Hi, next project: a floor-mounted six-axis arc welding robot arm, complete with wire feeder, shock sensor and MIG torch. We'll sell it from our catalogue to integrators and small fabrication shops, who want a machine that bolts down in a morning and that their own fitter can look after. Plan on 1,000 a year. It has to carry 6 kg at the flange, with the load's centre up to 100 mm in front and 100 mm to the side, plus 10 kg of feeder on the arm. Reach is 1,402 mm to the wrist centre, repeating within 0.1 mm. In short moves the three main axes should do 150°/s, the wrist's roll and bend 330°/s and its last twist 500°/s. The base should swing 150° either way.

It lives in spatter and grinding dust, and the robot's own wiring must survive that. If the power fails the arm stays up, and if an axis runs away it must be caught without scrapping a big part. Keep it under 190 kg with the welding gear on. Our beds have four M16 threads on a 265 mm square, and our controller gives 200 V for the motors and 24 V for brakes. The tool face is ISO 9409-1-40-4-M6. Feeder, sensor and torch are bought: the feeder stands on four M6 threads, 64 by 112 mm apart; the sensor takes four M5 screws on a 72 mm circle; the torch is held on a 36 mm diameter. Weld current mustn't find its way into the arm.

Aim for $12,000 a piece to build, without controller and power source. We have the usual machine builder's shop with lathes, machining centres, gear cutting, painting and assembly, and suppliers for pressings, forgings, printed parts, sheet work, mouldings, extrusions, castings of every sort, and drives.

The designer's answer:

**1. What each axis must hold**

The shoulder (J2) is close to its worst case with the arm stretched out level. I estimate 18 kg for the lower arm, 15 kg for the elbow, 7 kg for the forearm and 2 kg for the wrist. Then 9.81 × (18×0.29 + 15×0.57 + 7×0.9 + 2×1.22 + 6×1.42 + 10×0.57) = 360 N m.

At the wrist, the load's centre lies 200 mm out and 100 mm aside from the bend axis. That makes 59 N × 0.224 m = 13.2 N m for roll (J4) and bend (J5), plus about 1 N m for the wrist itself. The twist (J6) sees 59 × 0.1 = 5.9 N m. A repeat of 0.1 mm at 1,402 mm is 0.07 mrad, so the joints need cycloidal or strain wave reducers, not plain gear trains.

**2. Splitting the reach**

The shoulder stands 180 mm out and 350 mm up. The lower arm is 570 mm long, and the wrist centre lies 640 mm along and 125 mm above the elbow: 180 + 570 + √(640² + 125²) = 1,402 mm.

The elbow motor could stay at the shoulder and work through a rod. That takes 3.5 kg off the elbow, which saves J2 only 20 N m of 360, and adds pivots in the spatter and limits the swing. The motor goes to the elbow.

**3. Getting the wiring through the turning base**

A motor on J1's axis would push the wiring outside. So the 750 W motor stands 96 mm off the axis and drives a hollow reducer through gears of 30 and 98 teeth: 36.75 × 98/30 = 120:1. A steel tube with a 54 mm bore leads two 12 mm trunks and two 6 mm gas hoses up the middle.

**4. Getting it past shoulder and elbow**

Here the motors lie on the axes, so nothing can pass through the centre. Two 10 mm trunks instead roll round each reducer in U loops of 30 mm radius, between an acetal guide and a ring-shaped room in the arm's hub. Loops outside would be simpler, but they would burn. The lower arm hangs on one side, carried by the reducers' own main bearings.

**5. A slim wrist with its motors close by**

J5 and J6 could be driven from the elbow by shafts inside each other, which means more bearings and gears. Two 100 W motors instead lie crosswise 186 mm behind the bend axis, each with a belt under a side cover. Mitre gears turn J6's drive toward the flange.

Only four 4 mm leads then cross J4 inside the arm, through a liner in its hollow reducer. Their half turn is spread over 0.58 m of torsion cable: 180/0.58 = 310°/m, against the cable's 360.

**6. Motors against loads**

I take 80% efficiency for J1 to J3 and 65% for the wrist.

- J1: 2.39 N m × 120 × 0.8 = 229, rated 225 and 675 peak. With about 53 kg m² outstretched, 675/53 = 12.7 rad/s², which reaches 170°/s in 0.23 s.
- J2: 4.77 × 121 × 0.8 = 462 N m, against 360.
- J3: 2.39 × 126 × 0.8 = 241 N m, against about 125 with the feeder's weight counted on the bad side.
- J4: 0.477 × 83.3 × 0.65 = 26 N m. I rate it at 17, against 14.
- J5: 0.318 × 80 × 0.65 = 16.5 N m, rated 16, against 14.
- J6: 7 N m, set by the reducer, against 5.9.

J2's speed is the tightest: 190°/s × 121/6 = 3,830 rpm of the motor's 4,000. Its twelve M10 output screws share 1,380 N m / 0.05 m = 27.6 kN. At 40 kN each and a friction of 0.12 they hold 58 kN, and a dowel backs them up. Every motor has a spring-applied brake.

**7. Catching a runaway**

J1 at full speed holds ½ × 53 × 2.97² = 234 J. The turret's lug stands only 23 mm out of its collar, too little to meet a 50 × 40 mm buffer like J2's, so a soft steel pin in a urethane sleeve folds and is then renewed. J2 and J3 meet urethane buffers 3° past their range. I estimate 50 kN on a J2 pad, so its cast horn stands on a web tied to the shoulder's bulkhead.

**8. Iron below, aluminium above**

Base and turret are cast iron, since their weight costs the main axes little and steadies the machine. Lower arm, elbow, forearm and wrist are A356; iron would make them 2.7 times as heavy, and J2 would have to lift that.

At 1,000 a year, with cored hollows, sand casting beats both die-casting tools and hours of welding. It asks for 1.5° of draft, 3 mm of stock on machined faces and cast walls of 5.5 mm or more. The two forearm covers are the same piece, so 2,000 a year pay for a die. The cost aim also decides that J1 and J3 share a motor, and J5 and J6 another.

**9. Keeping weld current out**

A 16 mm laminate adapter separates the shock sensor from the flange, with 3.4 mm of air over its sunk screw heads. A 20 mm laminate plate does the same under the feeder.

**10. How the pieces are made**

- Six structural castings: sand cast, milled, painted.
- Forearm covers: die cast in A380.
- Lids, brackets, connector plates and pressure rings: laser-cut, one of them bent.
- J1 gears: turned and hobbed in 42CrMo4, with hardened teeth.
- Tubes, shafts, hubs and flanges: turned, and most of them finished on the mill; the J4 liner is sawn from drawn tube.
- Torch clamp: milled. Harness guides: moulded in acetal.
- Bought: motors, reducers, bearings, belts, pulleys, mitre gears, seals, buffers, connectors, feeder, sensor and torch.

**11. Building and servicing it**

1. Press the stop pin into the base. Fit J1's reducer and centre gear to the turret, bolt the base on from below, and push in the cable tube.
2. Add J1's motor, the connector bracket, J2's drive and its harness guide.
3. Draw the trunks through the lower arm and tie them on the bench; bolt the arm on.
4. Build the elbow with the J3 and J4 drives and hang it on the arm.
5. Bolt the forearm to J4 with a long driver through the fork's floor. Fit the wrist, its motors and belts.
6. Plug in, grease, close the covers and bond the zero marks at calibration.
7. Wire the base's connector plate 100 mm off its seat, then close it. Mount the welding gear last.

Motor leads of J1, J2, J5 and J6 unplug inside the arm. The encoders' battery board comes out on its own hatch with the robot bolted down.

**12. Check against the brief**

The model that follows lacks the changes named below. Those to the stops hold up its release; the 42 V supply, which goes in the cabinet, doesn't.

- Payload and feeder load: met on rated torque; the castings' strength is to be tested.
- Reach: met, 1,402 mm.
- Repeat within 0.1 mm: to be tested. J1's gear pair has 0.16 mm of backlash at 73.5 mm radius, and 0.16/73.5/36.75 × 1,402 = 0.08 mm at the wrist when the motion reverses.
- Speeds: met for short moves, at 170, 190, 190, 370, 375 and 600°/s, against 150 for the main axes and 330, 330 and 500 for the wrist. Lifting the full load outstretched, J2 sustains only 800 W / 360 N m = 2.2 rad/s, about 125°/s.
- Base swing: met, ±170° against 150°. The stop touches only 0.35° later, so the software limit must be set with care.
- Mass: met, 171 kg with the welding gear, against 190.
- Wiring in spatter: inside the arm except for the welding gear's own leads; life of the rolling loops to be tested. So is grinding dust: behind the 1.5 mm seams at J2 and J3 only the guide's rim shields the trunks, and if dust passes it, the seams need seals.
- Power failure: brakes on all six axes; holding to be tested.
- Runaway: to be tested on J1 to J3, where J1's pin is spent after one hit and the turret has to come off to renew it. That is too much for a small shop's fitter: the pin needs a holder that comes out with the turret on, and room for it has to be worked out. Missed at J3's far end with the feeder on, which strikes the turret past 110°, or sooner with the lower arm leaning far back, while the buffer waits at 173°. That buffer and J2's rear one must both act before the feeder hits turret or base, yet leave J3 the 90° − arctan(125/640) = 79° that full reach takes; their angles are still open, and both axes lose the swing beyond them. Missed at J2's front end too: its buffer waits at 158° forward, where the elbow would stand at 350 + 570 × cos 158° = −178 mm, below the bed. It must act before the elbow gets there. Missed on J4 to J6, which have software limits but no mechanical stops. Each needs a small renewable stop, sized for its runaway, which keeps J4 and J6 under ±180°; whether J6's fits the 6 mm between the wrist's nose and the sensor adapter is still to be checked.
- Bed, welding gear and the supply of motors and brakes: met, with M16 bolts on a 265 mm square, M6 feeder screws 64 by 112 mm apart, M5 sensor screws on a 72 mm circle, a 36 mm torch clamp, 200 V motors and 24 V brakes. Missed on the feeder's supply: it also needs 42 V from the controller's cabinet, which gives only 200 V and 24 V, so an isolated 42 V supply must be added there.
- Tool face: diameters, threads and dowel hole are met; the recess is 4 mm deep, which is still to be checked against the standard.
- Insulation: to be tested.
- Cost: not costed; the pieces must be priced against the $12,000 before release. Shared motors, shared covers and sand casting serve it.
- Bolting down in a morning and upkeep by the shop's own fitter: not shown; both need a timed trial. Upkeep is missed on J1's stop pin until it has the holder named above.

Still open until the buffers are moved: with the feeder on, only software limits can keep J3 below 110° and J2 from leaning far back, where the feeder strikes the turret or the base. With or without it, only they can keep J2 from driving the elbow into the bed.

Trade-offs I accept: bending J5 drags J6 a little, which the controller corrects. The motor and reducer pilots of J2 and J3 are cut in two set-ups, so their alignment needs measuring. The elbow's rear corners are about 16 mm thick and hard to feed; the first casting gets sectioned.

design.py (build123d, millimetres) builds the pieces and their assembly, and ends with product, the parts list, where each made piece names the folder of its shop programs. Its other words: bodies: what moves as one, the first standing still; joins: how the copies of a body hold; joints: a tree, each at 0 in the pose drawn; couples: gears, screws, belts and cables; cables: drawn only; order: each copy with the way it comes from, and how far; show: about six seconds of the product at work; stands: false if it is held, hung or bolted down; mounted: what a wall, door or bench holds; in_place: wound, tied or threaded where it sits; yearly: how many are made in a year; spec: the ratings, loads, sizes and flows of such a product; drives: what moves each axis; tools: tool points with their payload; unit: two parts of one bought reducer or screw. Part 1 of 5:

FILE: design.py
"""Six-axis arc welding robot: 6 kg payload, 1402 mm reach, with wire feeder, shock sensor and torch."""
import math
from bisect import bisect
from collections import namedtuple
from functools import cache
from itertools import accumulate

from build123d import *


# ---------------------------------------------------------------- axes and pose
SHOULDER_OUT, SHOULDER_UP = 180, 350
ARM_LENGTH = 570
ELBOW_OFFSET = 125
FOREARM_LENGTH = 640
FLANGE_OUT = 100
LEAN, RAISE, BEND = 26.5, 3.5, -75  # J2 back from upright, J3 up from square, J5 from straight
BED = 25  # the cell's bed plate, into which the anchor bolts go

SOLE = Pos(0, 0, BED)
ARM = SOLE * Pos(-SHOULDER_OUT, 0, SHOULDER_UP) * Rot(0, LEAN, 0)
ELBOW = ARM * Pos(0, 0, ARM_LENGTH) * Rot(0, RAISE, 0)
FOREARM = ELBOW * Pos(-FOREARM_LENGTH, 0, ELBOW_OFFSET)
WRIST = FOREARM * Rot(0, BEND, 0)

STOCK = 3  # left on a casting's machined faces
DRAFT = 1.5
LEAD = 0.5  # lead-in of seats, spigots and shaft ends
RAMP, RAMP_ANGLE, RAMP_ROUND = 1.6, 20, 0.4  # lead-in for an O-ring, ISO 3601-2: length, degrees, radius of its edges
RAMP_WIDE = RAMP * math.tan(math.radians(RAMP_ANGLE))
PLAY, WIDE_PLAY = 0.04, 0.15  # off a spigot's diameter, up to 100 and above
SNUG, SLIP = 0.01, 0.02  # one ring of each bearing is pressed or clamped, the other slides
END_FLOAT = 1  # under a sliding outer ring, where a reducer holds the shaft lengthwise
PITCH = {3: 0.5, 4: 0.7, 5: 0.8, 6: 1, 8: 1.25, 10: 1.5, 12: 1.75, 16: 2}
PIPE_D, PIPE_PITCH = 9.728, 0.907  # G1/8, ISO 228
UP = (Align.CENTER, Align.CENTER, Align.MIN)
DOWN = (Align.CENTER, Align.CENTER, Align.MAX)
CUT = Mode.SUBTRACT
WAYS = {"+X": (1, 0, 0), "-X": (-1, 0, 0), "+Y": (0, 1, 0), "-Y": (0, -1, 0), "+Z": (0, 0, 1), "-Z": (0, 0, -1)}
CENTRE = [(0, 0)]

# ---------------------------------------------------------------- machined features
# Each stands on a plane that looks out of the metal. above: stock over that plane; cored: the opening already there; ramp: an O-ring goes in.
Seat = namedtuple("Seat", "name at d depth cored fit above ramp", defaults=(0, 0, False, STOCK + 1, False))
Rim = namedtuple("Rim", "name at inner outer above corner", defaults=(0,))
Flat = namedtuple("Flat", "name at length width corner above", defaults=(10, STOCK + 3))
Holes = namedtuple("Holes", "name at spots d depth sink reamed cone blind", defaults=(None, False, 0, False))  # sink: counterbore (d, depth); cone: countersink
Taps = namedtuple("Taps", "name at spots d depth through pitch", defaults=(False, None))


def facing(way, x=0, y=0, z=0):
    return Plane((x, y, z), x_dir=(0, 1, 0) if "X" in way else (1, 0, 0), z_dir=WAYS[way])


def at(way, x=0, y=0, z=0):
    return facing(way, x, y, z).location


def polar(r, angle):
    return r * math.cos(math.radians(angle)), r * math.sin(math.radians(angle))


def ring(circle, count, start=0):
    return [polar(circle / 2, start + 360 * k / count) for k in range(count)]


def corners(length, width):
    return [(a * length / 2, b * width / 2) for a, b in ((1, 1), (-1, 1), (-1, -1), (1, -1))]


def both_sides(spots):
    return [*spots, *((x, -y) for x, y in reversed(spots))]


def on(holes, grip=0, frame=SOLE):
    """The places of the screws that go into these holes through a piece of that thickness."""
    return [frame * holes.at.location * Pos(x, y, grip) for x, y in holes.spots]


def spun(points):
    """A solid of revolution about z, from (radius, z)."""
    return Solid.revolve(Face(Wire.make_polygon([(r, 0, z) for r, z in points])), 360, Axis.Z)


def tap_drill(taps):
    """Pitch, drill diameter and drilled depth."""
    pitch = taps.pitch or PITCH[taps.d]
    return pitch, round(taps.d - pitch + 0.01, 1), taps.depth + 2 * pitch


def cutter(f):
    """The metal that one feature takes away."""
    if isinstance(f, Flat):
        outline = Face.make_rect(f.length, f.width)
        return [f.at * Solid.extrude(outline.fillet_2d(f.corner, outline.vertices()), (0, 0, f.above))]
    if isinstance(f, Rim):
        return [barrel(f.at, [(f.inner / 2, 0), (f.outer / 2, 0), (f.outer / 2, f.above), (f.inner / 2, f.above)], {k: f.corner for k in (0, 1) if f.corner})]
    r = f.d / 2
    if isinstance(f, Seat) and f.ramp:
        side = [(0, -f.depth), (r, -f.depth), (r, -RAMP), (r + RAMP_WIDE, 0), (r + RAMP, 0), (r + RAMP, 0.2), (0, 0.2)]
        return [barrel(f.at, side, {2: RAMP_ROUND, 3: RAMP_ROUND})]
    if isinstance(f, Seat):
        mouth = [(r, -LEAD), (r + LEAD, 0), (r + LEAD, 0.01), (0, 0.01)] if f.fit else [(r, f.above), (0, f.above)]
        return [f.at * spun([(0, -f.depth), (r, -f.depth), *mouth])]
    if isinstance(f, Taps) and not f.through:
        _, drill, deep = tap_drill(f)
        side = [(0, -deep - 0.18 * drill), (drill / 2, -deep), (drill / 2, -f.depth), (r, -f.depth), (r, 0.2)]
    elif isinstance(f, Holes) and f.blind:
        side = [(0, -f.depth - 0.3 * f.d), (r, -f.depth), (r, 0.2)]
    elif isinstance(f, Holes) and f.cone:
        side = [(0, -f.depth - 0.2), (r, -f.depth - 0.2), (r, r - f.cone / 2), (f.cone / 2 + 0.2, 0.2)]
    elif isinstance(f, Holes) and f.sink:
        side = [(0, -f.depth - 0.2), (r, -f.depth - 0.2), (r, -f.sink[1]), (f.sink[0] / 2, -f.sink[1]), (f.sink[0] / 2, 0.2)]
    else:
        side = [(0, -f.depth - 0.2), (r, -f.depth - 0.2), (r, 0.2)]
    return [f.at.location * Pos(x, y) * spun([*side, (0, 0.2)]) for x, y in f.spots]


def machine(*features):
    for feature in features:
        add(cutter(feature), mode=CUT, clean=False)


def threads(*features):
    """Tapped holes as the product lists them."""
    return [{"male": False, "d": f.d, "pitch": tap_drill(f)[0], "from": list(f.at.from_local_coords((x, y, 0))), "to": list(f.at.from_local_coords((x, y, -f.depth)))}
            for f in features for x, y in f.spots]


def stud(d, length, pitch=None):
    return [{"male": True, "d": d, "pitch": pitch or PITCH[d], "from": [0, 0, 0], "to": [0, 0, -length]}]


# ---------------------------------------------------------------- turned and flat shapes
Turned = namedtuple("Turned", "outside inside edge", defaults=((), LEAD))  # steps (diameter, up to z) from z = 0


def stepped(steps, edge, inward=1):
    """(radius, z) along a stepped shaft, or a bore (inward = -1), with every outer corner chamfered."""
    points = []
    for k, (d, top) in enumerate(steps):
        r, low = d / 2, steps[k - 1][1] if k else 0
        drops = [inward * (r - steps[j][0] / 2) if 0 <= j < len(steps) else r for j in (k - 1, k + 1)]
        first, last = (bool(d) and drop > edge for drop in drops)
        cones = [1 if 0 < drop < SNUG else 0 for drop in drops]  # onto a bearing's seat
        points += [(r - inward * edge, low), (r, low + edge)] if first else [(r, low + cones[0])]
        points += [(r, top - edge), (r - inward * edge, top)] if last else [(r, top - cones[1])]
    return points


def half_section(shape):
    bore = stepped(shape.inside or [(0, shape.outside[-1][1])], shape.edge, -1)
    while len(bore) > 2 and bore[0][0] == bore[1][0] == bore[2][0] == 0:
        del bore[1]
    return Face(Wire.make_polygon([(r, 0, z) for r, z in stepped(shape.outside, shape.edge) + bore[::-1]]))


def outline(points, radius=0):
    """A flat face that looks up, with its corners rounded."""
    face = Face(Wire.make_polygon(points))
    if face.normal_at().Z < 0:
        face = Face(Wire.make_polygon(points[::-1]))
    return face.fillet_2d(radius, face.vertices()) if radius else face


def panel(x0, x1, y0, y1, radius=0):
    return outline([(x0, y0), (x1, y0), (x1, y1), (x0, y1)], radius)


def sector(r0, r1, a0, a1, radius=3):
    with BuildSketch() as sketch:
        with BuildLine():
            inner, outer = (CenterArc((0, 0), r, a0, a1 - a0) for r in (r0, r1))
            Line(inner @ 0, outer @ 0)
            Line(inner @ 1, outer @ 1)
        make_face()
        fillet(sketch.vertices(), radius)
    face = sketch.face()
    return face if face.normal_at().Z > 0 else -face


def drafted(plane, face, *heights):
    """A block that narrows away from the parting plane, to each of these heights."""
    with BuildPart() as block:
        for height in heights:
            extrude(plane * (face if height > 0 else -face), abs(height), taper=DRAFT)
    return block.part


# ---------------------------------------------------------------- sculpted shapes
def evenly(rows, count=18):
    """Rows at even steps of their first number, on curves that never overshoot the given ones."""
    rates = [[(v - u) / (b[0] - a[0]) for u, v in zip(a, b)] for a, b in zip(rows, rows[1:])]
    slopes = [rates[0], *([2 * p * q / (p + q) if p * q > 0 else 0 for p, q in zip(a, b)] for a, b in zip(rates, rates[1:])), rates[-1]]
    out = []
    for i in range(count):
        s = rows[0][0] + (rows[-1][0] - rows[0][0]) * i / (count - 1)
        k = min(bisect([row[0] for row in rows], s), len(rows) - 1) - 1
        h = rows[k + 1][0] - rows[k][0]
        t = (s - rows[k][0]) / h
        out.append([(1 + 2 * t) * (1 - t) ** 2 * a + t * (1 - t) ** 2 * h * p + t * t * (3 - 2 * t) * b + t * t * (t - 1) * h * q
                    for a, b, p, q in zip(rows[k], rows[k + 1], slopes[k], slopes[k + 1])])
    return out


def oval(x, y0, y1, z0, z1, full):
    """A link's section across x. full: 2 an ellipse, 6 nearly square. Both halves lean in from the widest line by the draft."""
    y, half, mid, edges = (y0 + y1) / 2, (y1 - y0) / 2, (z0 + z1) / 2, []
    for high in (z1 - mid, z0 - mid):
        lean = math.tan(math.radians(DRAFT)) * abs(high)
        turns = [k * math.pi / 400 for k in range(401)]
        rise = [abs(math.sin(t)) ** (2 / full) if 0 < k < 400 else 0 for k, t in enumerate(turns)]
        fine = [Vector(x, y + (half - lean * r) * math.copysign(abs(math.cos(t)) ** (2 / full), math.cos(t)), mid + high * r) for t, r in zip(turns, rise)]
        run = [0, *accumulate((b - a).length for a, b in zip(fine, fine[1:]))]
        spots = [(bisect(run, s := run[-1] * k / 12) - 1, s) for k in range(1, 12)]
        points = [fine[0], *(fine[i] + (fine[i + 1] - fine[i]) * ((s - run[i]) / (run[i + 1] - run[i])) for i, s in spots), fine[-1]]
        ways = [Vector(0, -lean, way * high).normalized() * (run[-1] / 12) for way in (1, -1)]
        edges.append(Edge.make_spline(points, ways, parameters=list(range(13)), scale=False))
    return Wire(edges)


def link(rows, plane, wall=0):
    """A smooth body along the plane's x through rows (x, y0, y1, z0, z1, full); with a wall, the room inside it."""
    rows, sections = evenly(rows), []
    for k, row in enumerate(rows):
        a, b = rows[max(k - 1, 0)], rows[min(k + 1, len(rows) - 1)]
        sides = [row[i] + wall * math.hypot(1, (b[i] - a[i]) / (b[0] - a[0])) * (1 if i % 2 else -1) for i in range(1, 5)]
        sections.append(plane * oval(row[0], *sides, row[5]))
    return Solid.make_loft(sections)


def hull(rows, wall=0):
    """A smooth body along z through rows (z, front, back, nine half-breadths to -y, nine to +y); with a wall, the room inside it."""
    nets = []
    for z, front, back, *breadths in evenly([(*row[:3], *row[3], *row[4]) for row in rows], 14):
        xs = [(front + back) / 2 - polar((back - front) / 2, 18 * k)[0] for k in range(1, 10)]
        near, far = ([Vector(x, side * b, z) for x, b in zip(xs, half)] for side, half in ((-1, breadths[:9]), (1, breadths[9:])))
        nets.append([Vector(front, 0, z), *near, Vector(back, 0, z), *far[::-1]])
    sections = []
    for k, net in enumerate(nets):
        points = []
        for i, point in enumerate(net):
            out = (net[(i + 1) % 20] - net[i - 1]).cross(nets[min(k + 1, len(nets) - 1)][i] - nets[max(k - 1, 0)][i]).normalized()
            level = Vector(out.X, out.Y if i % 10 else 0, 0)
            points.append(point - level * (wall / level.length ** 2))
        edges = []
        for side, half in ((-1, points[:11]), (1, points[10:] + points[:1])):
            lean = -side * math.tan(math.radians(DRAFT))
            ways = [Vector(lean, side, 0) * abs(half[1].Y) * 1.02, Vector(lean, -side, 0) * abs(half[-2].Y) * 1.02]
            edges.append(Edge.make_spline(half, ways, parameters=list(range(11)), scale=False))
        sections.append(Wire(edges))
    return Solid.make_loft(sections)


def barrel(plane, points, rounds):
    """A drum about the plane's normal from (radius, height); rounds: {corner's number: radius}."""
    face = Face(Wire.make_polygon([(r, 0, h) for r, h in points]))
    for k, radius in rounds.items():
        face = face.fillet_2d(radius, [face.vertices().sort_by_distance((points[k][0], 0, points[k][1]))[0]])
    return plane * Solid.revolve(face, 360, Axis.Z)


def blend(first, second, radius):
    """Two bodies as one, with a fillet where they meet."""
    with BuildPart() as both:
        add([first, second])
        fillet(new_edges(first, second, combined=both.part), radius)
    return both.part


def rod(plane, d, low, high, taper=0):
    """A round bar along the plane's normal; with a taper it narrows from low to high."""
    return plane * spun([(0, low), (d / 2, low), (d / 2 - abs(high - low) * math.tan(math.radians(taper)), high), (0, high)])


# A pair of scribed plates faces each other across J1 to J4. They are set at calibration and pick the motor's turn; the encoder gives the rest.
MARK_LONG, MARK_WIDE, MARK_THICK, TICK, PAD_SLOPE = 12, 24, 0.8, 0.3, 1.1


def mark_seat(axis, angle, r, along, slope=0, seam=1):
    """Where a zero mark lies on a drum; its x points to the joint's seam, and the drum narrows that way by the slope."""
    return Plane(axis.location * Rot(0, 0, angle) * Pos(r, 0, along) * Plane((0, 0, 0), x_dir=(0, 0, seam), z_dir=(1, 0, 0)).location * Rot(0, slope, 0))


def mark_pad(axis, angle, r, seam, half):
    """A flat pad on a drum."""
    top, end = r - 0.2, seam + STOCK  # it runs on to the parting
    pad = [(r - 11, 0), (top, 0), (top - end * math.tan(math.radians(PAD_SLOPE)), end), (r - 11, end)]
    return axis.location * Rot(0, 0, angle) * Solid.extrude(Plane.XZ.offset(half) * outline(pad), (0, 2 * half, 0))


def facet(seat):
    """What a casting lacks over the flat seat of a zero mark."""
    return Solid.extrude(seat * panel(-MARK_LONG / 2 - 1, MARK_LONG + 6, -MARK_WIDE, MARK_WIDE), seat.z_dir * 5)


# ---------------------------------------------------------------- bought drives
Motor = namedtuple("Motor", "frame flange pilot pilot_high circle bolt shaft shaft_long stator brake length cap socket o_ring")
BIG_MOTOR = Motor(130, 12, 110, 6, 145, 8, 22, 45, 92, 126, 166, 80, 16, 118)  # 1000 W, 4.77 N m
MID_MOTOR = Motor(80, 7, 70, 3, 90, 6, 19, 35, 72, 104, 130, 68, 13, 73)  # 750 W, 2.39 N m
SMALL_MOTOR = Motor(40, 6, 30, 2.5, 46, 4, 8, 25, 52, 80, 100, 38, 9, 0)  # 100 W, 0.318 N m
ROLL_MOTOR = SMALL_MOTOR._replace(stator=64, brake=92, length=112)  # 150 W, 0.477 N m
KEY_WIDE, KEY_LONG, KEY_PROUD, KEYWAY = 6, 25, 2.5, 2.8  # DIN 6885 A

# Along the axis from the output face: the case begins, its flange begins, the flange seats, the case ends.
Cycloid = namedtuple("Cycloid", "flange body output bore case_from flange_from seat length circle bolts bolt out_circle out_bolts out_bolt o_ring ratio")
J1_GEAR = Cycloid(250, 199, 170, 71, 6, 28, 52, 68, 233, 14, 10, 125, 9, 12, 102, 36.75)
J2_GEAR = Cycloid(183, 151, 130, 38, 4, 36, 52, 64, 168, 16, 8, 100, 12, 10, 73, 121)
J3_GEAR = Cycloid(133, 113, 84, 32, 4, 40, 50, 60, 123, 16, 5, 62, 9, 8, 30, 126)
Wave = namedtuple("Wave", "flange body pilot output circle out_circle out_bolt ratio")  # strain wave units 17 and 14
J5_UNIT = Wave(79, 63, 48, 50, 71, 27, 5, 80)
J6_UNIT = Wave(73, 56, 48, 44, 65, 23, 4, 50)
UNIT_THICK, UNIT_LONG, UNIT_TAIL = 5, 29, 20  # flange, case and input shaft of both
CORD, GROOVE_DEEP, GROOVE_WIDE, PILOT_GROOVE = 2, 1.6, 2.6, 5  # O-rings; each lies inside its circle of screws
SPIGOT_GROOVE = 3.5  # from the flange of cable tube and wrist journal to the middle of its O-ring


def spigot_groove(bore, z):
    """The groove round a spigot whose O-ring seals in this bore."""
    return Rim("O-ring's groove", facing("+Z", z=z - GROOVE_WIDE / 2), bore - 2 * GROOVE_DEEP, bore, GROOVE_WIDE)


def motor_spots(motor):
    return ring(motor.circle, 4 if motor.o_ring else 2, 45)


def case_spots(gear):
    """Sixteen pitches; the hollow reducer leaves two of them free, one for the pinion."""
    return [(x, y) for x, y in ring(gear.circle, 16, 11.25 if gear.bolts == 16 else 0) if abs(y) > 1]


def unit_spots(unit):
    return ring(unit.circle, 8, 22.5)


def unit_taps(unit):
    return Taps("output", facing("+Z", z=UNIT_LONG), ring(unit.out_circle, 6, 30), unit.out_bolt, 8.5)


def output_taps(gear):
    return Taps("output", facing("-Z"), ring(gear.out_circle, gear.out_bolts), gear.out_bolt, 23)


HUB_PIN_D, HUB_PIN_LONG = 8, 20  # dowels of J2 and J3
WRIST_PIN_D, WRIST_PIN_LONG = 5, 10  # and of J4 and J5


def output_pin(gear):
    """The dowel's hole, midway between two output screws."""
    return Holes("dowel", facing("-Z"), [polar(gear.out_circle / 2 + 3, 180 / gear.out_bolts)], HUB_PIN_D, HUB_PIN_LONG / 2, blind=True)


def guide_taps(gear):
    return Taps("harness guide", facing("-Z", z=gear.flange_from), ring(gear.circle, 4, 45), 3, 8.5)


# The harness rolls round J2 and J3 in U loops, on a smooth guide over the reducer's screws and in a milled ring room of the arm
# Each loop has the y of the reducer's output face and of the seam, the guide's radius, the middle of its duct and the place of its ties
# to either side of that, in degrees back from upright, and the duct's radii.
Loop = namedtuple("Loop", "gear face seam r duct tie inner outer")
J2_LOOP = Loop(J2_GEAR, 156, 144, 92.7, 107.5, 45, 94, 112)
J3_LOOP = Loop(J3_GEAR, 104, 85, 70.7, 33.75, 56.25, 68.5, 85.5)
BASE_TRUNK, ARM_TRUNK, LOOP_BEND = 12, 10, 30
GUIDE_WALL, GUIDE_LAP = 1.5, 7  # its rim laps the seam and keeps grit out


def guide_floor(loop):
    """The y of the face that the trunks roll on."""
    return loop.face - loop.gear.flange_from + loop.gear.bolt + GUIDE_WALL


def duct(loop, axis, start, mouth):
    """The cored way along the reducer, wide enough for the trunks' plugs, and its mouth toward the guide."""
    roof, half = guide_floor(loop) + ARM_TRUNK + 1, loop.tie + 3
    return [Solid.extrude(axis.offset(low) * sector(inner, outer, loop.duct - wide, loop.duct + wide), axis.z_dir * (roof - low))
            for low, inner, outer, wide in ((start, loop.inner, loop.outer, half), (mouth, loop.inner - 13, loop.outer - 2, half - 1))]


# ---------------------------------------------------------------- base
FOOT, FOOT_HIGH, FLOOR_SQUARE = 320, 23, 265
BASE_D, BASE_HIGH = 318, 120
BOX_END, BOX_WIDE, BOX_HIGH, LEDGE_HIGH, SWING_ROOM = 290, 204, 172, 114, 189
BASE_PAD, BASE_PAD_HIGH, BASE_PAD_OUT = 52, 90, 165
J1_UNDER, J1_FACE, J1_RIM = 40, 56, 60  # the floor that carries the reducer
TUBE_D, TUBE_FLANGE = 60, 5
# The J1 stop is a soft, sleeved pin in a reamed bore, at the bottom of a slot in which it can lean. The drive's peak torque stresses its stem to 300 MPa;
# a runaway at full speed (234 J) folds that by about 20 degrees at 11 to 16 kN, and it is then renewed
J1_STOP_OUT, STOP_D, STOP_ROOT, STOP_SLEEVE, STOP_SLEEVE_LONG = 173, 20, 3, 28, 30
STOP_BORE, STOP_SUNK, STOP_SHANK, STOP_COLLAR, STOP_LONG = 25, 42, 48, 3, 70
STOP_SLOT, STOP_FOOT = 14, BASE_HIGH - STOP_SUNK - STOP_SHANK  # degrees to either side, and the height of the bore's lower end
J1_DRAIN_AT, J1_DRAIN_UP, J1_DRAIN_IN, J1_DRAIN_STEP = 60, 48, 44, 70  # degrees from the back, height, inner end and the depth where it narrows
PORT_UP = 87  # middle of the connector plate
BASE_BACK = facing("+X", BOX_END, 0, PORT_UP)

FLOOR_HOLES = Holes("floor bolts", facing("+Z", z=FOOT_HIGH - 2), corners(FLOOR_SQUARE, FLOOR_SQUARE), 18, FOOT_HIGH - 2)
PIN_HOLES = Holes("locating pins", facing("-Z"), [*both_sides([(-146, 98)]), (98, -146)], 8, FOOT_HIGH, reamed=True)
CARRIER_HOLES = Holes("carrier screws", facing("-Z", z=J1_UNDER), output_taps(J1_GEAR).spots, 13.5, J1_FACE - J1_UNDER)
TUBE_TAPS = Taps("cable tube", facing("-Z", z=J1_UNDER), ring(76, 4, 45), 5, 9)
CLEAT_OUT, CLEAT_SIDE = 112, 19  # the clamps of trunks and hoses under the floor
BASE_CLEAT_TAPS = Taps("cable clamps", facing("-Z", CLEAT_OUT, 0, J1_UNDER), both_sides([(0, CLEAT_SIDE)]), 6, 14, True)
J1_STOP_BORE = Holes("J1 stop", facing("+Z", J1_STOP_OUT, 0, BASE_HIGH), CENTRE, STOP_BORE, STOP_SUNK + STOP_SHANK, (STOP_SLEEVE + 2, STOP_SUNK), True)
J1_DRAIN_TAP = Taps("J1 grease drain", Plane(Rot(0, 0, J1_DRAIN_AT) * at("+X", BASE_D / 2 - 1, 0, J1_DRAIN_UP)), CENTRE, 10, 11, False, 1)
J1_DRAIN = [J1_DRAIN_TAP, Holes("J1 grease way", J1_DRAIN_TAP.at, CENTRE, 9, J1_DRAIN_STEP, blind=True),
            Holes("J1 grease way's inner half", J1_DRAIN_TAP.at.offset(-J1_DRAIN_STEP), CENTRE, 7, BASE_D / 2 - J1_DRAIN_IN - J1_DRAIN_STEP, blind=True)]
BASE_EARTH_TAP = Taps("earth screw", facing("+X", SWING_ROOM + 10, 56, 84), CENTRE, 5, 11)
BASE_MARK = mark_seat(Plane.XY, -90, 156.1, 112, 1.2)
RATING_SEAT = Plane(Pos(232, -BOX_WIDE / 2, -STOCK) * Rot(90 - DRAFT, 0, 0) * Pos(0, 72))
RIVET_D, RIVET_LONG = 2, 5
RIVET_HOLES = Holes("rating plate's rivets", RATING_SEAT, corners(98, 56), RIVET_D, RIVET_LONG, blind=True)
LID_TAPS = Taps("lid", facing("+Z", z=BOX_HIGH - 2), both_sides([(221, 60)]), 4, 7, True)
PLATE_TAPS = Taps("connector plate", BASE_BACK, [*corners(178, 124), (89, 0), (-89, 0)], 5, 11)
BASE_CUTS = [
    Flat("sole", facing("-Z", (BOX_END - FOOT / 2) / 2), 520, 346, 25),
    Seat("bolting face", facing("-Z", z=J1_UNDER), 150, cored=54),
    CARRIER_HOLES, PIN_HOLES,
    Flat("clamp pad", BASE_CLEAT_TAPS.at, 40, 90), BASE_CLEAT_TAPS,
    Seat("top rim", facing("+Z", z=BASE_HIGH), BASE_D, cored=286),
    Seat("carrier boss", facing("+Z", z=J1_RIM), 200, cored=54),
    Seat("carrier pilot", facing("+Z", z=J1_RIM), J1_GEAR.output, J1_RIM - J1_FACE, 54, True),
    Seat("cable tube bore", TUBE_TAPS.at, TUBE_D, 24, 54, True, ramp=True),
    TUBE_TAPS,
    *[Seat("washer seat", FLOOR_HOLES.at.shift_origin((x, y, FOOT_HIGH - 2)), 40) for x, y in FLOOR_HOLES.spots],
    FLOOR_HOLES,
    J1_STOP_BORE,
    Seat("grease gallery", facing("+Z", z=J1_FACE), J1_GEAR.o_ring - 5, 3, 54, above=0.5),
    Holes("grease outlet", facing("+Z", z=J1_FACE - 3), [polar(J1_DRAIN_IN, J1_DRAIN_AT)], 8, J1_FACE - 3 - J1_DRAIN_UP, blind=True),
    Flat("lid seat", facing("+Z", 198, 0, BOX_HIGH - 2), 70, 144, 5, 3), LID_TAPS,
    Flat("connector face", BASE_BACK, 250, 220, 25), PLATE_TAPS,
]


@cache
def base_outside():
    parting = Plane.XY.offset(-STOCK)
    with BuildPart() as foot:
        add(drafted(parting, panel(-FOOT / 2, FOOT / 2, -FOOT / 2, FOOT / 2, 18), FOOT_HIGH + STOCK))
        fillet(foot.edges().group_by(Axis.Z)[-1], 4)
    with BuildPart() as box:
        add(drafted(parting, panel(90, BOX_END + 6, -BOX_WIDE / 2, BOX_WIDE / 2), BOX_HIGH + STOCK))
        fillet(box.edges().group_by(Axis.Z)[-1].sort_by(Axis.Y)[::3], 8)
        add(rod(Plane.XY, 2 * SWING_ROOM, LEDGE_HIGH, BOX_HIGH + 1, -DRAFT), mode=CUT)
    with BuildPart() as pad:  # locating pads on the front and both sides
        with BuildSketch(Plane.YZ.offset(140)) as arch:
            with Locations((0, -STOCK)):
                Trapezoid(BASE_PAD + 4, BASE_PAD_HIGH + STOCK, 90 - DRAFT, align=(Align.CENTER, Align.MIN))
            fillet(arch.vertices().group_by(Axis.Y)[-1], BASE_PAD / 2 - 2)
        extrude(amount=30)
        add(drafted(parting, panel(100, BASE_PAD_OUT + 1, -50, 50), 100), mode=Mode.INTERSECT)
        fillet(pad.faces().sort_by(Axis.X)[-1].edges().sort_by(Axis.Z)[1:], 3)
    with BuildPart() as base:
        wall = [(0, 5), (168, 5), (168, FOOT_HIGH - 0.5), (BASE_D / 2 - 0.5, FOOT_HIGH - 0.5), (BASE_D / 2 - 2.6, BASE_HIGH + STOCK), (0, BASE_HIGH + STOCK)]
        add(barrel(Plane.XY, wall, {3: 6}))
        extrude(panel(-FOOT / 2 + 1, FOOT / 2 + 10, -FOOT / 2 + 1, FOOT / 2 - 1), 2 * BASE_HIGH, mode=Mode.INTERSECT)
        add([foot.part, box.part])
        with PolarLocations(0, 3, 90, 270):
            add(pad.part)
        add(barrel(Plane.XY, [(0, J1_RIM + STOCK), (94, J1_RIM + STOCK), (96, 54), (143, 54), (146, 130), (0, 130)], {2: 3, 3: 8}), mode=CUT)
        add(drafted(Plane(Rot(0, 0, J1_DRAIN_AT)).offset(J1_DRAIN_UP), panel(88, 150, -9, 9), 10))  # rib over the grease way
        add(drafted(Plane.XY.offset(LEDGE_HIGH), sector(J1_STOP_OUT - STOP_SLEEVE / 2 - 1.5, J1_STOP_OUT + STOP_SLEEVE / 2 + 1.5, -STOP_SLOT, STOP_SLOT, 12), BASE_HIGH - STOP_SUNK + 2 - LEDGE_HIGH), mode=CUT)
        add(facet(BASE_MARK), mode=CUT)
    return base.part


@cache
def base_core():
    """The cable room under the reducer and in the box."""
    with BuildPart() as core:
        add(barrel(Plane.XY, [(0, -25), (146, -25), (146, 43), (80, 43), (76, J1_UNDER - STOCK), (27, J1_UNDER - STOCK), (27, 80), (0, 80)], {2: 8}))
        extrude(Plane.YZ.offset(120) * panel(-70, 70, 7, 42, 8), 90)
        add(barrel(facing("+Z", J1_STOP_OUT, 0, STOP_FOOT), [(0, 0), (29, 0), (30, 15), (0, 15)], {1: 5}), mode=CUT)  # the stop pin's boss
        add(rod(J1_DRAIN_TAP.at, 20, -90, 0), mode=CUT)
        extrude(BASE_CLEAT_TAPS.at.offset(2) * panel(-16, 16, -39, 39, 4), -8, mode=CUT)
        extrude(Plane.YZ.offset(SWING_ROOM + 10) * panel(-91, 91, 7, BOX_HIGH - 9, 8), BOX_END - SWING_ROOM - 28)
        extrude(BASE_BACK.offset(-20) * panel(-80, 80, -68, 68, 10), 50)
        extrude(Plane.XY.offset(BOX_HIGH - 15) * panel(202, 224, -46, 46, 8), 30)
    return core.part


def make_base():
    with BuildPart() as base:
        add(base_outside())
        add(base_core(), mode=CUT)
        machine(*BASE_CUTS, *J1_DRAIN, BASE_EARTH_TAP, RIVET_HOLES)
    return base.part


# ---------------------------------------------------------------- turret
TURRET_ROWS = [  # height, front, back, half-breadths on the motor's side, and on the arm's side
    (154, -161, 165, (50, 95, 130, 153, 161, 153, 130, 95, 51), (50, 95, 130, 153, 161, 153, 130, 95, 51)),
    (178, -168, 177, (52, 95, 129, 154, 165, 159, 136, 101, 56), (52, 95, 129, 154, 165, 159, 136, 101, 56)),
    (205, -178, 180, (53, 93, 122, 145, 157, 154, 133, 100, 56), (53, 93, 122, 145, 157, 154, 133, 100, 56)),
    (235, -194, 182, (52, 80, 100, 122, 138, 139, 122, 94, 55), (52, 86, 106, 124, 138, 139, 122, 94, 55)),
    (265, -206, 182, (42, 62, 70, 91, 113, 119, 108, 86, 52), (48, 80, 96, 108, 118, 119, 108, 86, 52)),
    (300, -208, 182, (38, 58, 65, 79, 96, 103, 97, 80, 50), (44, 74, 88, 96, 102, 103, 97, 80, 50)),
    (350, -208, 182, (38, 58, 65, 73, 80, 83, 80, 68, 43), (42, 68, 80, 83, 84, 83, 80, 68, 43)),
    (400, -208, 182, (36, 56, 64, 67, 67, 66, 62, 52, 33), (38, 60, 69, 72, 70, 66, 62, 52, 33)),
    (444, -204, 182, (32, 51, 59, 59, 56, 52, 46, 38, 24), (32, 51, 59, 59, 56, 52, 46, 38, 24)),
]
TURRET_WALL = 7
# Behind the J2 stop's horn the wall swells inward: by so much at these heights, and by these shares of that from front to back
TURRET_SWELL, SWELL_SHARES = {178: 8, 205: 16, 235: 20, 265: 20, 300: 10}, (0, 0.3, 1, 1, 0.8, 0.3, 0, 0, 0)
TURRET_RIBS = [((-84, 360), (62, 303)), ((-86, 324), (60, 281)), ((-100, 288), (50, 263))]  # from and to, in x and z
COVE, COVE_FADES, COVE_LEAN = [(-250, 160), (-146, 160), (-128, 238), (-250, 238)], 182, 5  # the hollow under the drum in x and z, the height where it fades, its degrees to the skin
COLLAR_D, COLLAR_FROM = 312, BASE_HIGH + 1.5
# The J1 stop lug flares into the collar and has a rib behind it. Its flanks fall away below its chin, so that the leaning pin bears near its middle
STOP_LUG_OUT, STOP_LUG_WIDE, STOP_LUG_FROM, STOP_LUG_CHIN, STOP_LUG_TO, STOP_LUG_ROOT = 179, 30, 123, 136, 160, 13
DRUM_R, DRUM_MOUTH, DRUM_BORE, J2_SEAM = 105, -76, 174, J2_LOOP.seam
J2_MOTOR_FACE, J2_FACE = 68, J2_LOOP.face
J1_SEAT, J1_DECK, SEAL_DECK, GEAR_ROOF = J1_FACE + J1_GEAR.seat, 170, 174, 150
MODULE, PINION_TEETH, WHEEL_TEETH, BACKLASH = 1.5, 30, 98, 0.08
PINION_OUT = MODULE * (PINION_TEETH + WHEEL_TEETH) / 2
ROOF_SLOPE, ROOF_UP = 30, 393
EYES_AT, EYES_APART, EYES_UP, EYE_TURNS = -104, 90, 451, (-35, 35)
# A cast horn beside the drum backs two buffers, which meet the arm's flanks just past the ends of J2's range. It stands on a web,
# and a tie under the harness duct joins that to the J2 bulkhead
HORN_FACES, HORN_Y = [(-66, 217, -80), (-34, 270, -27)], 176  # x and z of their middles, and degrees back from upright that they look
HORN_WEB, HORN_ROOT = [(-141, 253), (-72, 372), (-52, 312), (34, 306), (34, 196), (-84, 160)], 16  # the web in x and z, and the radius of its corners and of the horn's root
HORN_TIE, DUCT_FLOOR = (90, 125, 118, 168), 108  # the tie's radii and degrees back from upright, and the y of its top and the web's
PAD_LONG, PAD_WIDE, PAD_THICK, PAD_PLATE = 50, 40, 26, 4
SHOULDER = Plane((-SHOULDER_OUT, 0, SHOULDER_UP), x_dir=(0, 0, 1), z_dir=(0, 1, 0))
ROOF = Plane(Pos(0, 0, ROOF_UP) * Rot(0, ROOF_SLOPE, 0))
HATCH = both_sides([(-58, 43), (30, 51), (172, 51)])


def shoulder(way, y):
    return facing(way, -SHOULDER_OUT, y, SHOULDER_UP)


J1_CASE_TAPS = Taps("J1 reducer", facing("-Z", z=J1_SEAT), case_spots(J1_GEAR), J1_GEAR.bolt, 19)
J1_MOTOR_TAPS = Taps("J1 motor", facing("+Z", PINION_OUT, 0, J1_DECK), motor_spots(MID_MOTOR), MID_MOTOR.bolt, 11)
HARNESS_TAPS = Taps("harness bracket", facing("+Z", z=SEAL_DECK), both_sides([(-35, 32)]), 4, 8)
J1_GREASE_TAP = Taps("J1 grease inlet", Plane(Rot(0, 0, 78.75) * at("+X", COLLAR_D / 2, 0, 132)), CENTRE, 10, 11, False, 1)  # above the reducer, between two of its screws
J1_INLET = [J1_GREASE_TAP, Holes("J1 grease way", J1_GREASE_TAP.at, CENTRE, 7, (COLLAR_D - J1_GEAR.body) / 2 + 1)]
J2_DRAIN_TAP = Taps("J2 grease drain", facing("-Z", -SHOULDER_OUT, 83, SHOULDER_UP - DRUM_R + 2), CENTRE, 10, 10, False, 1)
J2_DRAIN = [J2_DRAIN_TAP, Holes("J2 grease way", J2_DRAIN_TAP.at, CENTRE, 7, 50)]
J2_CASE_TAPS = Taps("J2 reducer", shoulder("+Y", J2_FACE - J2_GEAR.seat), case_spots(J2_GEAR), J2_GEAR.bolt, 16)
J2_MOTOR_TAPS = Taps("J2 motor", shoulder("-Y", J2_MOTOR_FACE), motor_spots(BIG_MOTOR), BIG_MOTOR.bolt, 15)
PAD_TAPS = [Taps("J2 buffer", Plane(Pos(x, HORN_Y, z) * Rot(0, angle, 0) * Rot(-DRAFT, 0, 0)), [(-14, 0), (14, 0)], 6, 12) for x, z, angle in HORN_FACES]
J2_MARK_AT = -95
COLLAR_MARK = mark_seat(Plane.XY, -90, COLLAR_D / 2 - 0.5, COLLAR_FROM + 8, seam=-1)
DRUM_MARK = Plane(mark_seat(SHOULDER, J2_MARK_AT, DRUM_R - 0.2, 0, PAD_SLOPE).location * Pos(J2_SEAM - 9, 0))
EYE_TAPS = Taps("lifting eyes", facing("+Z", EYES_AT, 0, EYES_UP), both_sides([(0, EYES_APART / 2)]), 12, 24)
ROOF_TAPS = Taps("cover", ROOF, both_sides([(-30, 52), (70, 58), (160, 58)]), 4, 8)
GAS_TAPS = Taps("gas fittings", facing("-Y", 102, -110, 258), [(-15, 0), (15, 0)], PIPE_D, 14, True, PIPE_PITCH)
SKIRT_DIMPLE = Holes("dimple", Plane(Rot(0, 0, -120) * at("+X", 162, 0, 184)), CENTRE, 6, 2, blind=True)
TURRET_CUTS = [
    Seat("reducer face", J1_CASE_TAPS.at, 274, cored=190, above=7),
    Rim("collar", facing("-Z", z=COLLAR_FROM), 262, 318, 14),
    Seat("J1 reducer pilot", J1_CASE_TAPS.at, J1_GEAR.body, GEAR_ROOF - J1_SEAT, 66, True),
    Seat("centre gear bearing", facing("-Z", z=GEAR_ROOF), 100 + SLIP, 10 + END_FLOAT, 66, True),
    J1_CASE_TAPS,
    Flat("motor deck", facing("+Z", 94, 0, J1_DECK), 92, 87, 5, 8),
    Flat("seal deck", facing("+Z", 4, 0, SEAL_DECK), 92, 74, 5),
    Seat("seal bore", facing("+Z", z=SEAL_DECK), 80, 14, 66, True),
    Seat("J1 motor pilot", J1_MOTOR_TAPS.at, MID_MOTOR.pilot, 5, 0, True),
    Seat("pinion room", J1_MOTOR_TAPS.at.offset(-5), 54, 42, above=0.5),
    J1_MOTOR_TAPS, HARNESS_TAPS,
    Flat("eye pad", EYE_TAPS.at, 44, 140), EYE_TAPS,
    Seat("drum end", shoulder("+Y", J2_SEAM), 250, cored=176),
    Seat("J2 flange room", shoulder("+Y", J2_SEAM), J2_GEAR.flange + 3, J2_SEAM - J2_FACE + J2_GEAR.seat, 140),
    Seat("J2 reducer pilot", J2_CASE_TAPS.at, J2_GEAR.body, 13, 102, True),
    J2_CASE_TAPS,
    Seat("J2 motor face", J2_MOTOR_TAPS.at, 158, cored=102),
    Seat("J2 motor pilot", J2_MOTOR_TAPS.at, BIG_MOTOR.pilot, 24, 102, True),
    J2_MOTOR_TAPS,
    Flat("fitting pad", GAS_TAPS.at, 58, 28, 10, 22), GAS_TAPS,
    Flat("roof", Plane(ROOF.location * Pos(72, 0)), 316, 200),
    ROOF_TAPS,
]


def rib(skin, start, end):
    """A ridge on the turret's side that fades out toward the back."""
    sections = []
    for k, proud in enumerate((-1, 3, 3.2, 2.8, 2, -1)):
        x, z = (a + (b - a) * k / 5 for a, b in zip(start, end))
        point, normal = min(skin.find_intersection_points(Axis((x, -300, z), (0, 1, 0))), key=lambda hit: hit[0].Y)
        sections.append(Wire.make_circle(9, Plane(point + normal * (proud - 9), x_dir=(0, 1, 0), z_dir=(1, 0, 0))))
    return Solid.make_loft(sections)


def cove(wall=0):
    """What the skirt lacks under the drum; with a wall, what the room inside it lacks."""
    with BuildPart() as hollow:
        add(drafted(Plane.XZ, Pos(wall, wall) * outline(COVE, 20), 150, -150))
        add(hull(TURRET_ROWS, wall).rotate(Axis((-COLLAR_D / 2, 0, COVE_FADES), (0, 1, 0)), COVE_LEAN), mode=CUT)
    return hollow.part


def stop_lug():
    with BuildSketch(Plane.XY.offset(STOP_LUG_CHIN)) as plan:
        Circle(COLLAR_D / 2 - 0.5)
        add(panel(-STOP_LUG_OUT - 1, 0, -STOP_LUG_WIDE / 2, STOP_LUG_WIDE / 2))
        fillet(plan.vertices().group_by(Axis.X)[1], STOP_LUG_ROOT)
    with BuildPart() as lug:
        for lean, mode in ((-25, Mode.ADD), (25, Mode.INTERSECT)):
            extrude(plan.sketch, 20, dir=(0, *polar(1, lean - 90)), mode=mode)
        extrude(plan.sketch, STOP_LUG_TO - STOP_LUG_CHIN + 1)
        add(drafted(Plane.XZ, panel(-STOP_LUG_OUT, -150, STOP_LUG_FROM, STOP_LUG_TO, 2), 30, -30), mode=Mode.INTERSECT)
    return lug.part


@cache
def turret_outside():
    skin = hull(TURRET_ROWS)
    drum = barrel(SHOULDER.rotated((0, 110, 0)), [(0, DRUM_MOUTH), (DRUM_R - 1.5, DRUM_MOUTH), (DRUM_R, 0), (DRUM_R - 4, J2_SEAM + STOCK), (0, J2_SEAM + STOCK)], {1: 10})
    with BuildPart() as hood:
        add(blend(skin, drum, 3))
        add(cove(), mode=CUT)
        add(drafted(Plane.XZ, panel(130, 190, 180, 300, 8), 58, -58))  # flat back
        add([rib(skin, *ends) for ends in TURRET_RIBS])
        gable = [(-120, 0.5), (0, STOCK + 1), (120, 0.5), (120, 200), (-120, 200)]
        extrude(ROOF.location * (Plane.YZ.offset(-120) * outline(gable)), 400, mode=CUT)
    with BuildPart() as horn:
        low, high = (Axis(taps.at.origin, taps.at.x_dir) for taps in PAD_TAPS)
        ends = [low.position - low.direction * (PAD_LONG / 2 + 5), low.intersect(high), high.position + high.direction * (PAD_LONG / 2 + 5)]
        section = Plane.ZX.offset(HORN_Y) * outline([*((end.Z, end.X) for end in ends), (224, 4)], 4)
        extrude(section, PAD_WIDE / 2 + 2, taper=DRAFT)
        add(Solid.make_loft([section.outer_wire(), Pos(0, -80) * section.outer_wire().offset_2d(80 * math.tan(math.radians(DRAFT)))], ruled=True))
    web = drafted(Plane.ZX.offset(80), outline([(z, x) for x, z in HORN_WEB], HORN_ROOT), DUCT_FLOOR - 80)
    with BuildPart() as collar:
        for d, low in ((266, J1_SEAT - 5.5), (COLLAR_D, COLLAR_FROM - 6)):
            add(rod(Plane.XY, d, 90, 160) & drafted(Plane.XZ, panel(-200, 200, low, 200), 170, -170))
        add(stop_lug())
    with BuildPart() as eye_pad:
        with BuildSketch(Plane.XY.offset(420)):
            with Locations((EYES_AT, 0)):
                SlotCenterToCenter(EYES_APART, 36, rotation=90)
        extrude(amount=40)
        add(drafted(Plane.XZ, panel(EYES_AT - 17.8, EYES_AT + 17.8, 400, EYES_UP + STOCK + 1), 70, -70), mode=Mode.INTERSECT)
    with BuildPart() as turret:
        add(hood.part)
        add(collar.part)
        add(eye_pad.part)
        add(drafted(SHOULDER, sector(80, J2_LOOP.outer + 11, J2_LOOP.duct - 54, J2_LOOP.duct + 54, 10), J2_SEAM + STOCK))  # harness duct
        add(blend(horn.part, web, HORN_ROOT))
        add(facet(COLLAR_MARK), mode=CUT)
        add(drafted(Plane.XZ, panel(73, 131, 244, 272, 13), 112))  # pad of the gas fittings
        add([mark_pad(SHOULDER, angle, DRUM_R, J2_SEAM, 17) for angle in (-8, J2_MARK_AT)])
    return turret.part

@cache
def turret_core():
    """The rooms of both motors, both reducers and the harness."""
    with BuildPart() as core:
        swollen = [(*row[:4], [breadth - share * TURRET_SWELL.get(row[0], 0) for breadth, share in zip(row[4], SWELL_SHARES)]) for row in TURRET_ROWS]
        add(hull(swollen, TURRET_WALL))
        add(cove(TURRET_WALL), mode=CUT)
        extrude(Plane.XZ * outline([(-190, 163), (200, 163), (200, 262), (-70, 418), (-190, 418)]), 200, both=True, mode=Mode.INTERSECT)
        add(rod(Plane.XY, COLLAR_D - 2 * TURRET_WALL - 2, 136, 168))
        add(barrel(Plane.XY, [(0, 130), (108, 130), (108, 162), (0, 162)], {2: 8}), mode=CUT)  # gear case
        extrude(Plane.XY.offset(130) * outline(both_sides([(-165, 75), (-136, 30), (-134, 6), (-90, 6)]), 5), STOP_LUG_TO - 128, mode=CUT)  # rib behind the stop lug
        extrude(Plane.XY.offset(130) * outline(both_sides([(-41, 36), (-28, 36), (-28, 46), (38, 46), (38, 42.5), (139, 42.5)])), J1_DECK - 131, mode=CUT)
        add(rod(Plane.XY, 112, 130, J1_DECK - 1), mode=CUT)
        extrude(Plane.XY.offset(130) * outline(both_sides([(-40, 36), (38, 36), (38, 42.5), (138, 42.5)]), 3), J1_DECK + STOCK - 130, mode=CUT)
        extrude(Plane.XY.offset(130) * panel(-40.5, 47, -36.5, 36.5, 5), SEAL_DECK + STOCK - 130, mode=CUT)
        add(rod(Plane.XY, 92, 130, SEAL_DECK - 1), mode=CUT)
        add(rod(SHOULDER, 2 * DRUM_R - 6, J2_MOTOR_FACE + 1, 150), mode=CUT)  # bulkhead
        add(rod(SHOULDER, 160, J2_MOTOR_FACE - 5, 150), mode=CUT)
        extrude(GAS_TAPS.at * panel(-28, 28, -13, 13, 10), -14, mode=CUT)
        add(rod(J1_GREASE_TAP.at, 20, -56, 0), mode=CUT)
        add(SHOULDER * spun([(0, DRUM_MOUTH - 30), (DRUM_BORE / 2, DRUM_MOUTH - 30), (DRUM_BORE / 2, DRUM_MOUTH + 10), (95, DRUM_MOUTH + 24), (95, J2_MOTOR_FACE - 4),
                             (88, J2_MOTOR_FACE + 2), (78.5, J2_MOTOR_FACE + 2), (78, J2_MOTOR_FACE - STOCK), (52, J2_MOTOR_FACE - STOCK), (52, 94), (72, 94), (72, 107), (90, 107),
                             (90, J2_SEAM + 30), (0, J2_SEAM + 30)]))
        add(duct(J2_LOOP, SHOULDER, 40, DUCT_FLOOR))
        with BuildSketch(SHOULDER.offset(DUCT_FLOOR)):  # the horn's tie; the duct ends round in it
            add(sector(*HORN_TIE))
            with Locations(polar((J2_LOOP.inner + J2_LOOP.outer) / 2, HORN_TIE[2])):
                Circle((J2_LOOP.outer - J2_LOOP.inner) / 2 - 0.5, mode=CUT)
        extrude(amount=J2_MOTOR_FACE + 1 - DUCT_FLOOR, mode=CUT)
        extrude(GAS_TAPS.at.offset(-14) * panel(-25, 25, -10, 10, 8), -50)
        add(spun([(0, J1_SEAT - 30), (96, J1_SEAT - 30), (96, GEAR_ROOF - STOCK), (34, GEAR_ROOF - STOCK), (34, 180), (0, 180)]))
        extrude(ROOF.offset(-30) * outline(HATCH, 10), 55)
        extrude(ROOF.offset(-1) * outline(HATCH, 10), 45, dir=(0, 0, -1))
    return core.part


def make_turret():
    with BuildPart() as turret:
        add(turret_outside())
        add(turret_core(), mode=CUT)
        machine(*TURRET_CUTS, *J1_INLET, *J2_DRAIN, *PAD_TAPS, SKIRT_DIMPLE)
    return turret.part


# ---------------------------------------------------------------- lower arm: J2 at the origin, J3 above it
ARM_ROWS = [  # along the arm, front, back, inner face, outer face, fullness
    (-15, -92, 92, 150, 208, 5), (50, -121, 84, 148, 217, 5), (115, -135, 62, 146, 216, 5), (165, -140, 36, 135, 211, 5.5),
    (215, -142, 19, 122, 206, 6), (270, -142, 13, 118, 202, 6), (325, -140, 16, 118, 200, 6), (390, -134, 29, 118, 197, 6),
    (450, -125, 48, 117, 193, 6), (495, -113, 62, 114, 184, 5.5), (540, -88, 67, 112, 156, 4.5), (575, -68, 66, 112, 138, 4),
]
ARM_WALL, ARM_SWELL = 7, {-15: 6, 50: 8, 115: 7, 165: 3}  # toward J2 the outer wall gains so much
# Each output boss hangs on a web of 19 mm behind its ring room
Hub = namedtuple("Hub", "up r rim face floor back recess gear loop anchors")  # anchors: of the black and the grey trunk, in degrees back from upright
LOW_HUB = Hub(0, 101, J2_SEAM + 1.5, J2_FACE, 174, 222, 122, J2_GEAR, J2_LOOP, (6, 178))
J3_SEAM, J3_FACE = J3_LOOP.seam, J3_LOOP.face
TOP_HUB = Hub(ARM_LENGTH, 76, J3_SEAM + 1.5, J3_FACE, 120, 163, 82, J3_GEAR, J3_LOOP, (177, 30))
HUB_ROUND, RING_CORNER, RING_WALL = 26, 4, 9
ANCHOR_WIDE, ANCHOR_HIGH, ANCHOR_SCREW = 9.5, 3, 9  # a tie anchor, and how far its screw lies from the tie
PRESSURE_RING = 4  # hard steel under the heads of the output screws, which spreads their preload to 115 MPa
WINDOW = Plane(at("-Y", -55, 115, 281) * Rot(0, 0, -4))
WINDOW_WIDE, WINDOW_LONG = 92, 102
# The elbow's rib meets each J3 buffer flat on, 3 degrees past the end of the range. A runaway at full speed (51 J) squeezes it by 8 mm at 18 kN,
# or by 10 mm with the drive still pushing; the screws' heads lie 13 mm under its face
BUFFER_LONG, BUFFER_WIDE, BUFFER_THICK, BUFFER_PLATE, BUFFER_Y = 44, 24, 19, 3, 99
J3_RANGE, J3_OVERRUN = (-80, 170), 3
BUFFER_SPOTS = both_sides([(0, 10)])
BUFFER_TAPS = [Taps("buffer", Plane(Pos(x, BUFFER_Y, z) * Rot(0, tilt, 0) * at(way)), BUFFER_SPOTS, 5, 12) for way, x, z, tilt in (("-X", -48, 475, 6), ("+X", 15, 461, 19))]
CLIP_TAPS = [Taps("hose clip boss", facing("-Y", x, y, z), CENTRE, 6, 8) for x, y, z in ((-82, 138, 128), (20, 136, 147))]
ARM_CLEAT_TAP = Taps("cable clamp", WINDOW.offset(-67), CENTRE, 6, 11.5)
ARM_EARTH_TAP = Taps("earth screw", ARM_CLEAT_TAP.at, [(-24, -6)], 5, 11)
WINDOW_TAPS = Taps("window plate", WINDOW, corners(WINDOW_WIDE - 14, WINDOW_LONG - 14), 4, 8)


def hub_axis(hub):
    return Plane((0, 0, hub.up), x_dir=(0, 0, 1 if hub.up else -1), z_dir=(0, 1, 0))


def hub_holes(hub):
    return Holes("output screws", facing("+Y", 0, hub.floor, hub.up), output_taps(hub.gear).spots, hub.gear.out_bolt + 1, hub.floor - hub.face)


def hub_pin(hub):
    return Holes("dowel", hub_holes(hub).at, output_pin(hub.gear).spots, HUB_PIN_D, hub.floor - hub.face, reamed=True)


def ring_floor(hub):
    """The y of the ring room's back."""
    return guide_floor(hub.loop) + 2 * LOOP_BEND + ARM_TRUNK + ANCHOR_HIGH + 0.5


def ring_room(hub):
    return Rim("ring room", facing("-Y", 0, ring_floor(hub), hub.up), hub.recess + 19, 2 * hub.loop.r - 2.4, ring_floor(hub) - hub.rim, RING_CORNER)


def ring_middle(hub):
    return (ring_room(hub).inner + ring_room(hub).outer) / 4


def anchor_places(hub):
    """Where the loops' moving ends are tied to the ring room's back; x points outward."""
    return [Rot(0, 0, 90 - angle) * Pos(ring_middle(hub), 0) for angle in hub.anchors]


def anchor_taps(hub):
    return Taps("tie anchors", ring_room(hub).at, [tuple((place * Pos(0, ANCHOR_SCREW)).position)[:2] for place in anchor_places(hub)], 4, 8)


def hub_grease(hub):
    return Taps("grease plug", hub_holes(hub).at, CENTRE, 10, hub.floor - hub.face, True, 1)


def cap_taps(hub):
    return Taps("hub cap", facing("+Y", 0, hub.back, hub.up), ring(hub.recess + 9, 4, 45), 4, 9)


def hub_cuts(hub):
    boss, rim = facing("-Y", 0, hub.face - 2.5, hub.up), facing("-Y", 0, hub.rim, hub.up)
    return [Seat("hub rim", rim, 2 * hub.r + 6, cored=2 * hub.r - 26), Seat("guide's room", rim, 2 * hub.loop.r + 1, GUIDE_LAP - 0.5, 2 * hub.r - 26, above=0.5),
            ring_room(hub),
            Seat("output boss", boss, hub.recess + 22), Seat("output pilot", boss, hub.gear.output, 2.5, 0, True), Seat("grease pocket", boss, 25, 8, above=0.5),
            Seat("cap seat", cap_taps(hub).at, hub.recess + 22, cored=hub.recess - 12, above=14 if hub.up else 8),
            Seat("screw recess", cap_taps(hub).at, hub.recess, hub.back - hub.floor, above=8), hub_holes(hub), hub_pin(hub), hub_grease(hub), cap_taps(hub)]


ARM_CUTS = [*hub_cuts(LOW_HUB), *hub_cuts(TOP_HUB), Flat("window seat", WINDOW, WINDOW_WIDE + 16, WINDOW_LONG + 16), WINDOW_TAPS, *CLIP_TAPS]
ANCHOR_TAPS = [anchor_taps(hub) for hub in (LOW_HUB, TOP_HUB)]
ARM_MARKS = [mark_seat(Plane.ZX.shift_origin((0, 0, hub.up)), angle, hub.r - 1.3, hub.rim + 8, -1.3, -1) for hub, angle in ((LOW_HUB, J2_MARK_AT), (TOP_HUB, -90))]


def buffer_edges(k, up=0, beyond=2):
    """Points just beyond both ends of a J3 buffer and so far over its seat, as (z, x) from J3; the one nearer J3 first."""
    ends = [BUFFER_TAPS[k].at.from_local_coords((0, side * (BUFFER_LONG / 2 + beyond), up)) for side in (-1, 1)]
    return sorted((Vector(end.Z - ARM_LENGTH, end.X) for end in ends), key=lambda end: end.length)


@cache
def arm_outside():
    beam = link(ARM_ROWS, Plane.ZX)
    for hub in (LOW_HUB, TOP_HUB):
        low, high = hub.rim - STOCK, hub.back + STOCK
        beam = blend(beam, barrel(hub_axis(hub), [(0, low), (hub.r, low), (hub.r - 1.5, high), (0, high)], {2: HUB_ROUND}), 8)
    with BuildPart() as arm:
        add(beam)
        for hub in (LOW_HUB, TOP_HUB):
            add(rod(facing("+Y", z=hub.up), hub.recess - 8, hub.floor + STOCK, 230, -DRAFT), mode=CUT)
        add(drafted(WINDOW.offset(-22), panel(-WINDOW_WIDE / 2 - 2, WINDOW_WIDE / 2 + 2, -WINDOW_LONG / 2 - 2, WINDOW_LONG / 2 + 2, 9), 24))
        first, last = buffer_edges(0), buffer_edges(1)  # one lug backs both buffers, and runs into the hub
        lug = [first[0].normalized() * (TOP_HUB.r - 4), *first, *last[::-1], last[0].normalized() * (TOP_HUB.r - 4)]
        extrude(Plane.ZX.shift_origin((0, 0, ARM_LENGTH)).offset(BUFFER_Y - BUFFER_WIDE / 2) * outline(lug, 3), 44)
        for taps in CLIP_TAPS:
            add(rod(taps.at, 26, -18, 0, 8))
        add([facet(seat) for seat in ARM_MARKS], mode=CUT)
    return arm.part


@cache
def arm_core():
    """The hollow of the arm, and the ring rooms in its hubs where the harness rolls. A wall parts them, with a mouth for the trunks."""
    inside = link([(*row[:4], row[4] - ARM_SWELL.get(row[0], 0), row[5]) for row in ARM_ROWS], Plane.ZX, ARM_WALL)
    with BuildSketch(Plane.ZX) as between:
        add(panel(58, ARM_LENGTH - 50, -200, 200))
        for hub in (LOW_HUB, TOP_HUB):
            with Locations((hub.up, 0)):
                Circle(ring_room(hub).outer / 2 + RING_WALL, mode=CUT)
        fillet(between.vertices().filter_by_position(Axis.Y, -100, 100), 10)
    with BuildPart() as core:
        extrude(between.sketch, 300)
        for hub, angle, wide, low in ((LOW_HUB, 30, 70, 160), (TOP_HUB, 152, 56, 122)):
            extrude(Plane(Pos(0, 0, hub.up) * Rot(0, angle, 0)).offset(hub.r / 2) * panel(-wide / 2, wide / 2, low, ring_floor(hub) - 2, 9), hub.r)
        add(inside, mode=Mode.INTERSECT)
        add(rod(facing("+Y", z=TOP_HUB.up), TOP_HUB.recess + 48, ring_floor(TOP_HUB) - 2, 200), mode=CUT)
        for taps in CLIP_TAPS:
            add(rod(taps.at, 18, -17, 0), mode=CUT)
        extrude(WINDOW * panel(-WINDOW_WIDE / 2, WINDOW_WIDE / 2, -WINDOW_LONG / 2, WINDOW_LONG / 2, 8), -16, mode=CUT)
        extrude(ARM_CLEAT_TAP.at * panel(-32, 18, -15, 15, 6), -16, mode=CUT)
        for x, z in ((-131, 88), (52, 140)):  # ribs behind the places that meet the J2 buffers
            add(rod(facing("+Y", x, 0, z), 30, 130, 220), mode=CUT)
        for hub in (LOW_HUB, TOP_HUB):
            inner, outer, back = ring_room(hub).inner / 2 + 2, ring_room(hub).outer / 2 - 2, ring_floor(hub) - 2
            add(barrel(hub_axis(hub), [(0, hub.rim - 20), (outer, hub.rim - 20), (outer, back), (0, back)], {2: 5}))
            add(rod(hub_axis(hub), 2 * inner, hub.face - 2.5 - STOCK, 230), mode=CUT)
        extrude(WINDOW.offset(20) * panel(-32, 32, -37, 37, 14), -45)
    return core.part


def make_lower_arm():
    with BuildPart() as arm:
        add(arm_outside())
        add(arm_core(), mode=CUT)
        machine(*ARM_CUTS, *BUFFER_TAPS, *ANCHOR_TAPS, ARM_CLEAT_TAP, ARM_EARTH_TAP)
    return arm.part


# ---------------------------------------------------------------- elbow housing: J3 at the origin, the forearm toward -x
ELBOW_ROWS = [  # along the forearm, bottom, top, both sides, fullness
    (-194, 62, 188, -63, 63, 2), (-160, 59, 192, -64, 64, 2.1), (-100, 53, 202, -65, 65, 2.5), (-30, 50, 216, -67, 67, 3.2),
    (35, 54, 223, -68, 68, 4), (80, 67, 219, -68, 68, 4), (121, 79, 207, -66, 66, 4),
]
NECK_ROWS = [(-10, -66, 60, -62, 62, 4), (20, -84, 68, -62, 62, 4), (42, -106, 70, -58, 58, 3.4), (62, -136, 70, -54, 54, 3), (105, -160, 70, -50, 50, 2.6)]
ELBOW_WALL = 6
ELBOW_FRONT, ELBOW_BACK, HATCH_UP = -188, 115, 143
ELBOW_R, ELBOW_MOUTH, ELBOW_BORE = 79, -95, 122
J3_MOTOR_FACE, J4_SEAT, J4_LEDGE = 28, -170, 46
RIB_IN, RIB_FEET, RIB_TIP, RIB_PROUD, RIB_TOP = 74, (-74, -8), 16, 3, 110  # the J3 stop rib; its tip looks out under the pointer
FEEDER_PAD = facing("+Z", 66, 0, 226)
J4_FLANGE, J4_BODY, J4_OUTPUT, J4_SHAFT, J4_BORE = 110, 85, 72, 38, 29  # hollow strain wave unit 25, whose bearing takes 258 N m
J4_FLANGE_THICK, J4_DEEP, J4_HIGH, J4_TAIL = 8, 30, 19, 44
ELBOW_HATCH = both_sides([(-57, 28), (-29, 59), (29, 59), (57, 28)])


def roll(way, x):
    return facing(way, x, 0, ELBOW_OFFSET)


J3_CASE_TAPS = Taps("J3 reducer", facing("+Y", y=J3_FACE - J3_GEAR.seat), case_spots(J3_GEAR), J3_GEAR.bolt, 12)
J3_MOTOR_TAPS = Taps("J3 motor", facing("-Y", y=J3_MOTOR_FACE), motor_spots(MID_MOTOR), MID_MOTOR.bolt, 10.5)
J3_DRAIN_TAP = Taps("J3 grease drain", facing("-Z", 0, J3_MOTOR_FACE + 10, 1 - ELBOW_R), CENTRE, 10, 10, False, 1)
J4_CASE_TAPS = Taps("J4 reducer", roll("-X", J4_SEAT), ring(102, 12), 4, 9.5)
LEDGE_TAPS = Taps("J4 motor plate", roll("+X", J4_LEDGE), [(y, z) for y in (-43, 43) for z in (-7, 35)], 5, 11.5)
HATCH_TAPS = Taps("rear cover", facing("+X", ELBOW_BACK, 0, HATCH_UP), corners(96, 94), 4, 8)
